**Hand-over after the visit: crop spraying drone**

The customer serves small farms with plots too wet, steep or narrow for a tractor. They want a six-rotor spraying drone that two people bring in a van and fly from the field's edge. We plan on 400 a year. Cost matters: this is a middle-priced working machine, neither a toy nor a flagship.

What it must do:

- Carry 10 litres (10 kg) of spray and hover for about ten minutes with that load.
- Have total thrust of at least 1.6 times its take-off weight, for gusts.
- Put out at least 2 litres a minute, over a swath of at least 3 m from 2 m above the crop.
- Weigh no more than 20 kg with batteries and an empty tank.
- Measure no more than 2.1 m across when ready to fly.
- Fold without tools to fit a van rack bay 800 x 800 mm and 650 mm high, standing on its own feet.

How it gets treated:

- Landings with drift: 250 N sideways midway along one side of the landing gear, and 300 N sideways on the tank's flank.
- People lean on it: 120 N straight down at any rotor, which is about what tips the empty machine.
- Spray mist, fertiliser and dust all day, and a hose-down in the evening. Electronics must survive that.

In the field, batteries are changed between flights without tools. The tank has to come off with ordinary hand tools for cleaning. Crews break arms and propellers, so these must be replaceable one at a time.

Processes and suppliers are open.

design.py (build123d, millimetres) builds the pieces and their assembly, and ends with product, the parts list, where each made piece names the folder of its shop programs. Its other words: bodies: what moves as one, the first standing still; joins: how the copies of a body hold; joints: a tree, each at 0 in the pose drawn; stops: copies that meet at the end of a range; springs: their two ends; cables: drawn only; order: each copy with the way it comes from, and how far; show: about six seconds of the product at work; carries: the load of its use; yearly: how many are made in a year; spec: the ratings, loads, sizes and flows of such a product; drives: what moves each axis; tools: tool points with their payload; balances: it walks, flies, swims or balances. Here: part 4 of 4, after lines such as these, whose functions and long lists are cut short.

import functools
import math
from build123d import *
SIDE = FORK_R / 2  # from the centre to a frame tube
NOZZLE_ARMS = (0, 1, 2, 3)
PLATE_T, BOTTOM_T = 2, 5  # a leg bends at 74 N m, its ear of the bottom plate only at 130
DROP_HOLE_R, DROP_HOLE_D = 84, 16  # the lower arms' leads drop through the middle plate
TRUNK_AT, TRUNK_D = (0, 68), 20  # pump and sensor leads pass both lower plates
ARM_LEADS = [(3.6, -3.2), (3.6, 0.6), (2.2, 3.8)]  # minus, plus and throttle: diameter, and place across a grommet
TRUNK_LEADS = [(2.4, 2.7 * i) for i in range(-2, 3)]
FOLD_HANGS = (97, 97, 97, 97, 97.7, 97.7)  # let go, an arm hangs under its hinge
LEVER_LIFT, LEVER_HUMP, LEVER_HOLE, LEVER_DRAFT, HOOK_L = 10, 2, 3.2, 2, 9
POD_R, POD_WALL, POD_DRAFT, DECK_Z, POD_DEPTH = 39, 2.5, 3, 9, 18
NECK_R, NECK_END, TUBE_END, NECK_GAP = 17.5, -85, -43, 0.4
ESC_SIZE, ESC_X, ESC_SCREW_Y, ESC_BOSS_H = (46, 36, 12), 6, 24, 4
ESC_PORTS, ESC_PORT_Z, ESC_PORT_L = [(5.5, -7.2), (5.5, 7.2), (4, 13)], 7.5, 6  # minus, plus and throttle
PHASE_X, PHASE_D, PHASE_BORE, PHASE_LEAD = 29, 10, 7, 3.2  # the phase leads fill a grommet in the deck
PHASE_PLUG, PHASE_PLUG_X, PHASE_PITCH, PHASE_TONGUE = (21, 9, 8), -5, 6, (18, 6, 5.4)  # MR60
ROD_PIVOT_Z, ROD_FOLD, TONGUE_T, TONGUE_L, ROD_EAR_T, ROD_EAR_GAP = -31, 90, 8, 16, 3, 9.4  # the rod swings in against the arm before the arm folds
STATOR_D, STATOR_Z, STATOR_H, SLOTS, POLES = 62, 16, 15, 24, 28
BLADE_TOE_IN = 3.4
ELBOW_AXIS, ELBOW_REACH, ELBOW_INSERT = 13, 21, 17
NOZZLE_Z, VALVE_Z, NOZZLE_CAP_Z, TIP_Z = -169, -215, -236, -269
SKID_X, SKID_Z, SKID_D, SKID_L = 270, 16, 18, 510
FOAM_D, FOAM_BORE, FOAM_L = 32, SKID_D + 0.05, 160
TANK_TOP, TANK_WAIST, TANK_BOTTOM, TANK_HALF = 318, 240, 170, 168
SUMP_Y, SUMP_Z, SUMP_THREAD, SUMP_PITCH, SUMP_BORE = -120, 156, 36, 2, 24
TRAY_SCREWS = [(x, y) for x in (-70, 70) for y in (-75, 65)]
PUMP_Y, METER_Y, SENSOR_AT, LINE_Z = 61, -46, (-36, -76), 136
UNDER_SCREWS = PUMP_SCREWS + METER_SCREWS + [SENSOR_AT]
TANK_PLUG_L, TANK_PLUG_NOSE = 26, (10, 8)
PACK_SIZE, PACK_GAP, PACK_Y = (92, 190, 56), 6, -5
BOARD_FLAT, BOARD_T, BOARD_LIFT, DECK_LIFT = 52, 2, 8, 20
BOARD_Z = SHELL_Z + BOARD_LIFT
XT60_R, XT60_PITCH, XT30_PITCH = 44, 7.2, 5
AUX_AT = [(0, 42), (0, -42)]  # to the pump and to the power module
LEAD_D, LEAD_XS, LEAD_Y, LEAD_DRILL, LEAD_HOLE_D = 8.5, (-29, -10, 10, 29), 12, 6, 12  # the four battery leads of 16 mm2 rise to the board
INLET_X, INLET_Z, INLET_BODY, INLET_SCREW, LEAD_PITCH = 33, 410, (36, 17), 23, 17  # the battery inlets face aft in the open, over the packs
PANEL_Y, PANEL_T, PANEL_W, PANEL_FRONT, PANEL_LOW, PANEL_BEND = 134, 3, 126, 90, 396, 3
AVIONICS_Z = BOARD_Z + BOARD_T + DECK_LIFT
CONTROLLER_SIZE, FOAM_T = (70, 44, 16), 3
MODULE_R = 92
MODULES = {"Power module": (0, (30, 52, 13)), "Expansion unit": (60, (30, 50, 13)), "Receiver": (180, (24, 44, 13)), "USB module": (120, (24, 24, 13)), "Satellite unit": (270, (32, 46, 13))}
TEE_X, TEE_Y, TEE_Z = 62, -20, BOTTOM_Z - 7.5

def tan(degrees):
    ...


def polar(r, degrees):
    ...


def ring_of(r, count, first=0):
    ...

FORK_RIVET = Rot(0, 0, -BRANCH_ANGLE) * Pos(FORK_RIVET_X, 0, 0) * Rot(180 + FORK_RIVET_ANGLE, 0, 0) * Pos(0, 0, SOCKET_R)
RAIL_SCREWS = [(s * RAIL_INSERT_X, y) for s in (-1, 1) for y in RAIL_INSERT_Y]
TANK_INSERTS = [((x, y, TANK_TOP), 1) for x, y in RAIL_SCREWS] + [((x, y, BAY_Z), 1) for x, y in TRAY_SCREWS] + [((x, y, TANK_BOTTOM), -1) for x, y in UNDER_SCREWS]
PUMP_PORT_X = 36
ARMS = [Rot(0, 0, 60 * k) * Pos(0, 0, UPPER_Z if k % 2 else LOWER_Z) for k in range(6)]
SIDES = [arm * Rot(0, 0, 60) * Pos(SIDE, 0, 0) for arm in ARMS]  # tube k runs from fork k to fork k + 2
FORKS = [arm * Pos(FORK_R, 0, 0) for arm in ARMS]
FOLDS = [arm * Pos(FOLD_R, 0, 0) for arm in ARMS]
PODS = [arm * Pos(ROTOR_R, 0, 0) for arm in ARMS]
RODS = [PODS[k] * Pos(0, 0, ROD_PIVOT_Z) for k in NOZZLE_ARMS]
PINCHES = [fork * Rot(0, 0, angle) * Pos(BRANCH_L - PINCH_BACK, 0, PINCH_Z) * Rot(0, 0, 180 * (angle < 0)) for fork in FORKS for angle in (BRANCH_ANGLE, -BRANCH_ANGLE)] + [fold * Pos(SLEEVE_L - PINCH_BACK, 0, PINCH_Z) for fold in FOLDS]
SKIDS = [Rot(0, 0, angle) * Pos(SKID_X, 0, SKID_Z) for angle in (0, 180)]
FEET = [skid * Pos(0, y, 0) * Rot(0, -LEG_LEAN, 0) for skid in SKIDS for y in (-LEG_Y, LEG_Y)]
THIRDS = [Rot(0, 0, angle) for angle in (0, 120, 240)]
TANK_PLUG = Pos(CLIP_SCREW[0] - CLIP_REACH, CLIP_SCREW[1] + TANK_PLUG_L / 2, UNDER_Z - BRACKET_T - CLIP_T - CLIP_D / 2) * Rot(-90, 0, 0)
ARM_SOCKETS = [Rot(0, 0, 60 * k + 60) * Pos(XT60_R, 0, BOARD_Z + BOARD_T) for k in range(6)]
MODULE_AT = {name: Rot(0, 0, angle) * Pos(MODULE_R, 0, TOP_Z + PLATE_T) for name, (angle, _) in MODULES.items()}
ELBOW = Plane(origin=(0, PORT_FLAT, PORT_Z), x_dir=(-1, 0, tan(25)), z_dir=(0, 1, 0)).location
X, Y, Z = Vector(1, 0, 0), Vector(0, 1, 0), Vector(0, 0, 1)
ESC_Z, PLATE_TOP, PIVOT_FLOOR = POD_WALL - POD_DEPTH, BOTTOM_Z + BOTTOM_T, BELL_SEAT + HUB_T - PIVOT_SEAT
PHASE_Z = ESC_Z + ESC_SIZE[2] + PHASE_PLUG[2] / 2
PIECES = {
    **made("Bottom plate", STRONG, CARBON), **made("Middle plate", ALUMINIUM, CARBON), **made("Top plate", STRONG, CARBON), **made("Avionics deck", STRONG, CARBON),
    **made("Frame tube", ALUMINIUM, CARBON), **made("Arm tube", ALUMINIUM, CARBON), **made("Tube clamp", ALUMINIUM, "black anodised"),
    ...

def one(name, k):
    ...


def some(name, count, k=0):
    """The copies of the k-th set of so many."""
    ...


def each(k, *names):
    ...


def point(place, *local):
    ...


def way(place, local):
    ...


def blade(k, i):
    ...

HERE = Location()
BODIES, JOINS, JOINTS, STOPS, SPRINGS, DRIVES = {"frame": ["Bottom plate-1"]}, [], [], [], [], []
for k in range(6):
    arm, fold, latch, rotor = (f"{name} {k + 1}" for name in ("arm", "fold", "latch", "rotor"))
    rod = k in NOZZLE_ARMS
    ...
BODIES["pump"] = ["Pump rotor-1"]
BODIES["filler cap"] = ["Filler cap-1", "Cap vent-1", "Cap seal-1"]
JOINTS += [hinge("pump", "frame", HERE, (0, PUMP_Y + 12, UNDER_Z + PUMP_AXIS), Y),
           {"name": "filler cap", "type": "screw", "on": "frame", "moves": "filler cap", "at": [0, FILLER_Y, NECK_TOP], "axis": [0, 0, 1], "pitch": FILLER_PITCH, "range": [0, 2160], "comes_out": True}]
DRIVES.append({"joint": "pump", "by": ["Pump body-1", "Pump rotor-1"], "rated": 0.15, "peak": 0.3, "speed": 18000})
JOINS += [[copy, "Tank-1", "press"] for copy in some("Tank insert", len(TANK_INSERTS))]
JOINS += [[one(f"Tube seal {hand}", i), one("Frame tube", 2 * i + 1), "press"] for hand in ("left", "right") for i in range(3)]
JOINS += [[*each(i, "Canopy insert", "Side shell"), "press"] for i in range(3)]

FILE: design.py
JOINS += [[one(name, i), one("Skid", i // 2), how] for name, how in (("Foam sleeve", "glue"), ("Skid plug", "press")) for i in range(4)]
JOINS += [[f"{name}-1", "Top plate-1", "glue"] for name in MODULES]  # on double-sided tape, which peels off
JOINS += [[copy, "Distribution board-1", "solder"] for copy in some("Aux socket", 2) + some("Pack diode", 4) + some("Diode driver", 2)] + [[copy, "Battery tray-1", "glue"] for copy in some("Lip pad", 2)]
JOINS += [[one("Hose clip", i), ("Suction loop-1", "Suction hose-1")[i // 2], "clamp"] for i in range(4)] + [["Lead clip-1", "Tank socket-1", "clamp"]]
JOINS += [["Cap seal-1", "Filler cap-1", "press"], ["Controller pad-1", "Avionics deck-1", "glue"], ["Flight controller-1", "Controller pad-1", "glue"], ["Battery pad-1", "Battery tray-1", "glue"], ["Battery divider-1", "Battery pad-1", "glue"],
          ["Suction loop-1", "Hose barb-1", "press"], ["Suction loop-1", "Flow meter-1", "press"], ["Suction hose-1", "Flow meter-1", "press"], ["Suction hose-1", "Pump body-1", "press"]]
JOINS += [["Filler neck-1", "Tank-1", "weld"], ["Sump neck-1", "Tank-1", "weld"], ["Floor grommet-1", "Bottom plate-1", "snap"]] + [[copy, "Middle plate-1", "press"] for copy in some("Shell nut", 6)]
JOINS += [[copy, "Middle plate-1", "snap"] for copy in some("Drop grommet", 3) + some("Lead grommet", 4) + ["Trunk grommet-1"]]
JOINS += [[strap, held, "tie"] for strap in some("Battery strap", 2) for held in ("Battery tray-1", "Battery-1", "Battery-2")]


def put(copies, local=None, travel=None, place=HERE, **more):
    return {"put": [copies] if isinstance(copies, str) else copies, **({"from": way(place, local), "travel": travel} if local else {}), **more}


def group(name, steps):
    return {"group": name, "steps": steps}


def bolted(screw, nut, place, axis, length):
    return [put(screw, axis, length + 2, place), put(nut, -axis, 14, place)]


def side_copies(k):
    """A frame tube, its grommet, and what slides on from its near and its far end in turn."""
    return each(k, "Frame tube", "Tube grommet") + some("Tube clamp", 2, k) + each(k // 2, "Tube seal right", "Tube seal left") * (k % 2)


def side_group(k):
    """The arm's leads are drawn through grommet and tube here, bullet plugs first. A fixture's pins in their bolt holes set the clamps."""
    tube, grommet, *rings = side_copies(k)
    return group(f"side {k + 1}", [put(tube), put(grommet, -X, 12, SIDES[k]), *(put(ring, Y if i % 2 else -Y, 135, SIDES[k]) for i, ring in enumerate(rings))])


def triangle(first):
    """The last tube waits deep in the first fork until the last fork is on, and is then drawn forward to its shoulder."""
    a, b, c = arms = range(first, 6, 2)
    back = [round(27.5 * v, 2) for v in way(SIDES[c], Y)]
    steps = [*(side_group(k) for k in arms), put(one("Fork", a)), put(f"@side {c + 1}", -Y, 30, SIDES[c]), put(f"@side {a + 1}", Y, 30, SIDES[a]), put(one("Fork", b), Y, 30, SIDES[a]),
             put(f"@side {b + 1}", Y, 30, SIDES[b]), put(one("Fork", c), Y, 30, SIDES[b], aside={copy: back for copy in side_copies(c)})]
    for k in arms:
        steps += [put(one("Fork rivet", k), Z, 10, FORKS[k] * FORK_RIVET), put(one("Catch pin", k), Y, 14, FOLDS[k])]
        steps += [step for i in (2 * k, 2 * k + 1) for step in bolted(one("Pinch screw", i), one("Pinch nut", i), PINCHES[i], -Y, 16)]
    return group(f"triangle {first + 1}", steps)


def motor(k):
    bearing = [each(2 * k + i, "Bearing outer ring", "Bearing inner ring") for i in (0, 1)]
    return group(f"motor {k + 1}", [
        group(f"rotor {k + 1}", [put(one("Motor bell", k)), put(one("Motor shaft", k), Z, 36), put(one("Magnet ring", k), -Z, 30), put(one("Rotor spacer", k), -Z, 30)]),
        put(one("Motor base", k)), put(bearing[0], -Z, 12), put(one("Bearing spacer", k), Z, 22), put(one("Preload washer", k), Z, 12), put(bearing[1], Z, 12), put(each(k, "Stator core", "Stator winding"), Z, 24),
        put(f"@rotor {k + 1}", Z, 28), put(one("Shaft washer", k), -Z, 6), put(one("Shaft screw", k), -Z, 12),
        group(f"mount {k + 1}", [put(one("Motor mount", k)), put(one("Phase grommet", k), Z, 8)]), put(f"@mount {k + 1}", -Z, 22), put(some("Motor screw", 4, k), -Z, 16)])


def arm_steps(k):
    """The bare arm slides over its leads and is pinned. They are plugged into the controller, as is the motor, while the pod is still open."""
    fold, pinch = FOLDS[k], PINCHES[12 + k]
    return [
        group(f"arm {k + 1}", [
            put(one("Fold sleeve", k)), put(one("Hinge bush", 2 * k), -Y, 10, fold), put(one("Hinge bush", 2 * k + 1), Y, 10, fold), put(one("Arm tube", k), X, 55, fold),
            put(one("Sleeve rivet", k), -Z, 10), put(one("Pinch screw", 12 + k), -Y, 18, pinch), put(one("Pinch nut", 12 + k), Y, 8, pinch)]),
        put(f"@arm {k + 1}", X, 20, fold), put(one("Hinge pin", k), -Y, 40, fold), put(one("Hinge clip", k), -Z, 10),
        put(one("Latch spring", k), Z, 10), put(one("Latch lever", k), Z, 18), put(one("Lever pin", k), Y, 14, fold),
        motor(k), group(f"cover {k + 1}", [put(one("Pod cover", k)), put(one("Speed controller", k), Z, 20), put(some("Controller screw", 2, k), Z, 14), put(one("Phase plug", k), Y, 8, fold)]),
        put(f"@motor {k + 1}", Z, 25), put(f"@cover {k + 1}", -Z, 25), put(some("Pod screw", 5, k), -Z, 16)]


def rod_steps(k):
    rod = RODS[k]
    return [
        group(f"rod {k + 1}", [put(one("Rod root", k)), put(one("Rod elbow", k), Y, 8, rod), put(one("Drop rod", k), -Z, 18), put(each(k, "Nozzle body", "Nozzle cap", "Nozzle tip"), -Z, 20),
                               *(put(one("Rod washer", 2 * k + i), side, 5, rod) for i, side in enumerate((-Y, Y)))]),  # grease keeps the washers on the tongue
        put(f"@rod {k + 1}", -Z, 25), put(one("Rod screw", k), -Y, 24, rod), put(one("Rod nut", k), Y, 10, rod)]


def propeller_steps(k):
    washers = some("Blade washer", 4, k)
    return [*(group(f"blade {2 * k + i + 1}", [put(blade(k, i)), put(one("Blade bush", 2 * k + i), Z, 10)]) for i in (0, 1)),
            put(one("Propeller hub", k), Z, 10), put(some("Propeller screw", 4, k), Z, 14), put(washers[::2], Z, 8), *(put(f"@blade {2 * k + i + 1}", Z, 30) for i in (k % 2, 1 - k % 2)),
            put(washers[1::2], Z, 8), put(one("Propeller bar", k), Z, 10), put(some("Blade spring", 2, k), Z, 8), put(some("Blade pivot", 2, k), Z, 18), put(some("Blade screw", 2, k), Z, 24)]


def gear_steps(s):
    legs = (2 * s, 2 * s + 1)
    steps = [group(f"skid {s + 1}", [put(one("Skid", s)), *(step for i, w in zip(legs, (-Y, Y)) for step in (
        put(one("Skid tee", i), w, 210, SKIDS[s]), *bolted(one("Skid bolt", i), one("Skid nut", i), SKIDS[s], X, 30), put(one("Foam sleeve", i), w, FOAM_L + 5, SKIDS[s]), put(one("Skid plug", i), w, 20, SKIDS[s])))])]
    for i in legs:
        steps += [put(one("Leg", i), -Z, 45, FEET[i]), *bolted(one("Socket bolt", i), one("Socket nut", i), FEET[i], X, 35)]
    steps.append(put(f"@skid {s + 1}", -Z, 35, FEET[2 * s]))
    return steps + [step for i in legs for step in bolted(one("Leg bolt", i), one("Leg nut", i), FEET[i], -Y, 25)]


UPPER_INSERTS = len(RAIL_SCREWS + TRAY_SCREWS)
# Tightening: hub bolts 2.5 N m, shaft screws 1.2 and pod screws 0.6, all with thread lock; pinch screws 0.3 more than their nuts' running torque.
ORDER = [
    put("Bottom plate-1"), put("Floor grommet-1", Z, 10), put(some("Leg socket", 4), -Z, 20), *bolted(some("Flange screw", 16), some("Flange nut", 16), HERE, Z, 20), *gear_steps(0), *gear_steps(1),
    put(some("Hose tee", 3), -Z, 20), *bolted(some("Tee screw", 3), some("Tee nut", 3), HERE, Z, 16), put(some("Hanger", 4), -Z, 14), put(some("Hanger screw", 4), Z, 14),
    group("panel", [put("Inlet panel-1"), put(some("Battery inlet", 2), Y, 25), *bolted(some("Inlet screw", 4), some("Inlet nut", 4), HERE, Y, 12)]),
    put("@panel", -Z, 20), *bolted(some("Panel screw", 2), some("Panel nut", 2), HERE, Z, 16),
    triangle(0), put("@triangle 1", Z, 60),
    group("board", [put("Distribution board-1"), put(some("Arm socket", 6) + some("Aux socket", 2) + some("Arm fuse", 6) + some("Pack diode", 4) + some("Diode driver", 2), Z, 12)]),
    group("floor", [put("Middle plate-1"), put(some("Shell nut", 6), -Z, 6), put(some("Drop grommet", 3) + some("Lead grommet", 4) + ["Trunk grommet-1"], Z, 10), put(some("Board post", 4), Z, 12), put(some("Post screw", 4), -Z, 8),
                    put("@board", Z, 15), put(some("Deck post", 4), Z, 12), *[put(one("Arm plug", k), X, 9, ARM_SOCKETS[k]) for k in range(6)], put(some("Aux plug", 2), Z, 10)]),
    put("@floor", Z, 40), triangle(1), put("@triangle 2", Z, 70), put("Top plate-1", Z, 30), put(some("Hub bolt", 6), Z, 90), put(some("Hub nut", 2), -Z, 14),
    group("outlet", [put("Outlet-1"), put("Outlet nut-1", -Z, 50), put("Strainer-1", Z, 18), put("Outlet seal-1", Z, 30), put("Drain plug-1", -Z, 12), put("Hose barb-1", X, 10)]),
    group("loop", [put("Suction loop-1"), put(some("Hose clip", 2), -X, 20)]),
    group("tank", [put("Tank-1"), put(some("Tank insert", UPPER_INSERTS), Z, 12), put(some("Tank insert", len(TANK_INSERTS))[UPPER_INSERTS:], -Z, 12), put("Filler neck-1", Z, 10), put("Sump neck-1", -Z, 10),
                   put("Flow meter-1", -Z, 15), put("Suction hose-1", Y, 15), put(some("Hose clip", 2, 1), Y, 35), put(["Pump body-1", "Pump rotor-1"], Y, 15),
                   put("Level sensor-1", -Z, 15), put(some("Under screw", len(UNDER_SCREWS) - 1), -Z, 12), put("Lead clip-1", -Z, 15), put("Tank socket-1", Y, 22), put("Clip screw-1", -Z, 70),
                   put("@outlet", -Z, 32), put("@loop", X, 25), put(["Tank rail left-1", "Tank rail right-1"], Z, 10), put(some("Rail screw", len(RAIL_SCREWS)), Z, 26),
                   put("Battery tray-1", Z, 30), put(some("Tray screw", 4), Z, 12), put("Battery pad-1", Z, 30), put(some("Lip pad", 2), Z, 15), put("Battery divider-1", Z, 30)]),  # the open straps are laid under the tray
    put("@tank", -Y, 330), put(some("Toe screw", 2), -X, 12), put(some("Toe screw", 2, 1), X, 12), put("Tank plug-1", Y, 12),  # its rails were tightened on a gauge 0.5 wider than the toes
    *[step for k in range(6) for step in arm_steps(k)], *[step for k in NOZZLE_ARMS for step in rod_steps(k)],
    put("Avionics deck-1", Z, 20), put(some("Deck screw", 4), Z, 12), put("Controller pad-1", Z, 15), put("Flight controller-1", Z, 20), put([f"{name}-1" for name in MODULES], Z, 20),
    *[put(copy, Z, 50) for copy in some("Side shell", 3)], put(some("Shell screw", 6), Z, 40), *[put(one("Canopy insert", i), X, 8, third) for i, third in enumerate(THIRDS)], put("Canopy gasket-1", Z, 25), put("Canopy-1", Z, 25),
    *[put(one("Canopy screw", i), X, 12, third) for i, third in enumerate(THIRDS)], *[step for k in range(6) for step in propeller_steps(k)],

    group("cap", [put("Filler cap-1"), put("Cap seal-1", -Z, 24), put("Cap vent-1", Z, 12)]), put("@cap", Z, 22),
    put(some("Battery", 2), path=[[0, 0, 38], [0, -360, 0]]), put(some("Battery strap", 2), in_place="tied"),  # the packs go in from the front, over the cap
    put(some("Battery plug", 2), Y, 16)]


def curve(d, finish, through):
    """A cable; through: (body, point, direction)."""
    return {"d": d, "finish": finish, "through": [[body, [round(v, 1) for v in p], [round(v, 3) for v in w]] for body, p, w in through]}


def lead(d, finish, *stops):
    """A cable along straight runs, with bends of a little over three diameters; stops: (body, point)."""
    bodies, points = [body for body, _ in stops], [Vector(p) for _, p in stops]
    runs = [(b - a).normalized() for a, b in zip(points, points[1:])]
    through = [(bodies[0], points[0], runs[0])]
    for i, (before, after) in enumerate(zip(runs, runs[1:]), 1):
        turn = before.get_angle(after)
        room = min((points[j] - points[i]).length for j in (i - 1, i + 1))
        back = 0.45 * room if d > 6 and turn < 30 else max(3.6 * d * tan(turn / 2), d)  # hoses sweep through their shallow bends
        through += [(bodies[i], points[i] - before * back, before), (bodies[i], points[i] + after * back, after)]
    return curve(d, finish, through + [(bodies[-1], points[-1], runs[-1])])


def on(body, place, *points):
    return [(body, point(place, *p)) for p in points]


def twisted(k, beside, pitch=48, turns=3):
    """One lead of the supply pair, by quarter turns along the frame tube."""
    middle = (ARM_LEADS[0][1] + ARM_LEADS[1][1]) / 2
    places = [(*polar(beside - middle, 90 * i), -24 - pitch * i / 4) for i in range(4 * turns + 1)]
    return [["frame", point(SIDES[k], middle + x, y, z), way(SIDES[k], Vector(-z, -pitch / math.tau, x))] for x, z, y in places]


def phase_lead(k, i):
    """From the winding through the deck's grommet, and in a loop over the controller to its plug; the pod opens 45 mm before it is taut."""
    (x, y), plug_x, apart = ring_of(1.9, 3, 180)[i], PHASE_PLUG_X + (1 - i) * PHASE_PITCH, PHASE_LEAD * i
    stops = [((PHASE_X + x, y, STATOR_Z - 3), -Z), ((PHASE_X + x, y, DECK_Z - 1), -Z), ((25 + apart, 12, PHASE_Z - 2), Y), ((13 - 2 * i, 23 + apart, PHASE_Z), -X), ((plug_x, PHASE_PLUG[1], PHASE_Z), -Y)]
    return curve(PHASE_LEAD, BLACK_LEAD, [(f"arm {k + 1}", point(PODS[k], *p), way(PODS[k], w)) for p, w in stops])


def arm_lead(k, d, finish, start, beside, end):
    """From the hub through a grommet, along the frame tube, through fork and fold, and along the arm to the speed controller.
    In the arm it lies in waves, which hold 35 mm of slack; folding takes 25. Plus and minus are twisted in the frame tube, for the compass's sake."""
    z, side = ARMS[k].position.Z, Rot(0, 0, 60 * k + 60)
    drop = [] if k % 2 else [(DROP_HOLE_R, beside, start[-1][2]), (DROP_HOLE_R, beside, z)]
    rise = [(DROP_HOLE_R + 8, beside, z)] if k % 2 else []
    arm, mouth, port_z = f"arm {k + 1}", ESC_X - ESC_SIZE[0] / 2, ESC_Z + ESC_PORT_Z
    cable = lead(d, finish, *on("frame", side, *start, *drop, *rise, (SIDE + beside, beside, z)), *on("frame", FORKS[k], (-beside * tan(15), beside, -4)),
                 *on(arm, FOLDS[k], (36, beside, -4)), *on(arm, PODS[k], (TUBE_END - 6, beside, -4), (mouth - 5, end, port_z), (mouth + ESC_PORT_L, end, port_z)))
    if finish != GREY:
        cable["through"][-9:-9] = twisted(k, beside)
    cable["through"][-5:-5] = [[arm, point(FOLDS[k], 72 + 32 * i, beside, 9.5 * (-1) ** i), way(FOLDS[k], X)] for i in range(6)]
    return cable


def spray_hose(k, *start):
    mouth = lambda reach: point(RODS[k] * ELBOW, reach, 0, ELBOW_AXIS)
    arm = f"arm {k + 1}"
    return [lead(8, "clear", *on("frame", HERE, *start), *on("frame", ARMS[k], (215, 0, -39)), *on(arm, ARMS[k], (320, 12, -36), (430, 20, -26)), (arm, mouth(120)), (arm, mouth(57))),
            lead(11, "#7b7b84 plastic", (arm, mouth(57)), (arm, mouth(37))), lead(6, "clear", (arm, mouth(37)), (f"rod {k + 1}", mouth(ELBOW_REACH - ELBOW_INSERT)))]


def tank_lead(i, finish, start, end):
    """Down through both plates, under the inlet panel, behind the tank and forward to the plug under it; and on from its socket."""
    (d, x), y, pin = TRUNK_LEADS[i], TRUNK_AT[1], polar(3, 72 * i)
    under, _, z = plug = point(TANK_PLUG, *pin, TANK_PLUG_L)
    return [lead(d, finish, *on("frame", HERE, *start, (x, y, start[-1][2]), (x, y, 420), (x, 174, 338), (under, 174, z), plug)),
            lead(d, finish, *on("frame", HERE, point(TANK_PLUG, *pin, -TANK_PLUG_L), (under, end[1] + 14, z), end))]


# Rails: 44.4 V (50.4 V full) from the two packs in parallel, each with a 200 A fuse: 42 A apiece in hover and 115 A at full thrust, through the two QS10 inlets (the isolator, once both are unplugged) and leads of 16 mm2
#        (2 W a metre in hover, 0.25 K a second at full thrust) to the distribution board, where two transistors a pack keep it from feeding the other.
#        44.4 V, 38 A at most to each speed controller by a 60 A fuse, XT60 and two 3.6 mm leads; 44.4 V to the pump and to the power module by XT30; their 5 A fuses are still to be added.
#        5 V, 3 A from the power module to the flight controller, and from it to the receiver, satellite unit, USB module and expansion unit.
# Rotors 1 to 6: three phase leads by MR60 from the speed controller in the pod; its throttle pair comes from the flight controller's outputs M1 to M6. No brakes or encoders.
# Pump: its own controller, with a throttle pair from the expansion unit, which also feeds and reads the flow meter and the level sensor.
# There is no stop button: the drives stop on disarming, on the radio's kill command and when the throttle signal is lost.
# The flight controller is set to land the machine by itself on a lost radio link and at low voltage, and the speed controllers are set not to brake.
RED, BLACK_LEAD, GREY = "red rubber", "black rubber", "grey rubber"
SOCKET_Z, PORTS_Z = BOARD_Z + BOARD_T + 4.1, AVIONICS_Z + PLATE_T + FOAM_T + CONTROLLER_SIZE[2] / 2
THROTTLE_PORTS = [(27.7, -6.2), (30, 11), (33, 13)] * 2  # in the frame of each arm's socket
CABLES = []
for k in range(6):
    for finish, pin, (d, beside) in zip((BLACK_LEAD, RED), (-XT60_PITCH / 2, XT60_PITCH / 2), ARM_LEADS):
        CABLES.append(arm_lead(k, d, finish, [(XT60_R + 23.8, pin, SOCKET_Z)], beside, 2 * pin))
    CABLES.append(arm_lead(k, ARM_LEADS[2][0], GREY, [(*THROTTLE_PORTS[k], PORTS_Z), (57, 14, PORTS_Z), (57, 14, SOCKET_Z)], ARM_LEADS[2][1], 13))
    CABLES += [phase_lead(k, i) for i in range(3)]
for finish, pad, pin in zip((RED, BLACK_LEAD, BLACK_LEAD, RED), LEAD_XS, [x + s * LEAD_PITCH / 2 for x in (-INLET_X, INLET_X) for s in (-1, 1)]):  # mirrored, so that the two pairs' fields cancel
    CABLES.append(lead(LEAD_D, finish, *on("frame", HERE, (pad, LEAD_Y, BOARD_Z), (pad, LEAD_Y, INLET_Z), (pin, PANEL_Y - 42, INLET_Z), (pin, PANEL_Y - 22, INLET_Z))))
    pole = (PACK_SIZE[0] + PACK_GAP) * (pin > 0) - abs(pin)  # the packs are alike, so the right one's leads cross on the way to their plug
    loop_y = PANEL_Y + 74 + LEAD_PITCH * (0 < pin < INLET_X)
    CABLES.append(lead(LEAD_D, finish, *on("frame", HERE, (pin, PANEL_Y + 37, INLET_Z), (pin, loop_y, INLET_Z), (pole, loop_y, 340), (pole, PACK_Y + PACK_SIZE[1] / 2, 340))))
AUX_TOP = BOARD_Z + BOARD_T + 12
for i, (finish, s) in enumerate(((BLACK_LEAD, -1), (RED, 1))):
    x = s * XT30_PITCH / 2
    CABLES += tank_lead(i, finish, [(x, AUX_AT[0][1], AUX_TOP), (x, AUX_AT[0][1], AUX_TOP + 10)], (-26, PUMP_Y - 41 + 4 * i, 150))
    CABLES.append(lead(2.4, finish, *on("frame", HERE, (x, AUX_AT[1][1], AUX_TOP), *[(along, AUX_AT[1][1], PORTS_Z - x) for along in (x, MODULE_R - 32)]), *on("frame", MODULE_AT["Power module"], (-32, 2 * x - 12, 6.5), (-13, 2 * x - 12, 6.5))))
for i, end in enumerate(((-26, PUMP_Y - 29, 150), (-17, METER_Y, 150), (SENSOR_AT[0] - 5, SENSOR_AT[1] - 9, 161)), 2):
    CABLES += tank_lead(i, GREY, [point(MODULE_AT["Expansion unit"], -13, 23 - 3 * i, 6.5), point(MODULE_AT["Expansion unit"], -25, 23 - 3 * i, 6.5)], end)
for name, port in (("Power module", (33, 4)), ("Expansion unit", (26, 20)), ("Receiver", (-33, 2)), ("USB module", (-24, 20)), ("Satellite unit", (-14, -20))):
    CABLES.append(lead(3, GREY, ("frame", (*port, PORTS_Z)), ("frame", point(MODULE_AT[name], 2 - MODULES[name][1][0] / 2, 4 if name == "Power module" else -4, 6.5))))
CABLES.append(lead(8, "clear", *on("frame", HERE, (PUMP_PORT_X, PUMP_Y - 30, LINE_Z), (PUMP_PORT_X, 162, LINE_Z), (0, 162, 330), (0, 30, TEE_Z), (0, TEE_Y + 8, TEE_Z))))
CABLES += [lead(8, "clear", *on("frame", HERE, (s * 8, TEE_Y, TEE_Z), (s * (TEE_X - 8), TEE_Y, TEE_Z))) for s in (-1, 1)]
for s, beside, behind in ((1, 0, 1), (-1, 3, 2)):
    CABLES += spray_hose(beside, (s * (TEE_X + 8), TEE_Y, TEE_Z), (s * 140, TEE_Y, TEE_Z))
    CABLES += spray_hose(behind, (s * TEE_X, TEE_Y + 8, TEE_Z), (s * TEE_X, 30, TEE_Z), (s * 72, 95, 425), (s * 82, 142, 425))


def all_of(name, value, arms=range(6)):
    return {name.format(k + 1): value for k in arms}


SPREAD = 90 + BLADE_TOE_IN
product = {
    "name": "Six-rotor crop spraying drone, 10 litres",
    "yearly": 400,
    "pieces": PIECES, "bodies": BODIES, "joins": JOINS, "joints": JOINTS, "stops": STOPS, "springs": SPRINGS, "drives": DRIVES, "cables": CABLES, "order": ORDER,
    "balances": True,
    "tools": [{"on": "Tank-1", "at": [0, -20, TANK_WAIST], "payload_kg": 10}],
    "carries": [{"on": ["Tank-1"], "newtons": 98}],
    "show": [
        {"move": {**all_of("blade {}a", SPREAD), **all_of("blade {}b", SPREAD)}, "seconds": 1},
        {"move": {**all_of("rotor {}", 2160), "pump": 2160}, "seconds": 3, "steady": True},
        {"move": {**all_of("blade {}a", 0), **all_of("blade {}b", 0)}, "seconds": 0.8},
        {"move": {**all_of("latch {}", LEVER_LIFT), **all_of("rod {}", ROD_FOLD, NOZZLE_ARMS)}, "seconds": 0.6},
        {"move": {f"fold {k + 1}": angle for k, angle in enumerate(FOLD_HANGS)}, "seconds": 1.4}],
    "spec": {
        "grams": 15450,
        "volts": 44.4, "watts": 3750, "run_hours": 0.17,
        "flows": [{"of": "water", "bar": 0.1, "in": [0, SUMP_Y, TANK_WAIST], "out": [PUMP_PORT_X, PUMP_Y - 18, LINE_Z], "bore": 4},
                  {"of": "water", "bar": 4, "in": point(RODS[0] * ELBOW, 16, 0, ELBOW_AXIS), "out": point(RODS[0], 0, 0, TIP_Z + 2.5), "bore": 0.8}],
        "loads": [{"on": one("Motor mount", k), "newtons": 82, "way": [0, 0, 1], "at": point(PODS[k], 0, 0, DECK_Z)} for k in (0, 1)]
        + [{"on": "Motor mount-1", "newtons": 120, "way": [0, 0, -1], "at": point(PODS[0], 0, 0, DECK_Z)},  # full thrust, and the hand's push that tips the empty machine
           {"on": "Tank-1", "newtons": 300, "way": [1, 0, 0], "at": [-TANK_HALF, 0, TANK_WAIST]}, {"on": "Skid-1", "newtons": 250, "way": [-1, 0, 0], "at": [SKID_X, 0, SKID_Z]}]},  # a landing with drift
}
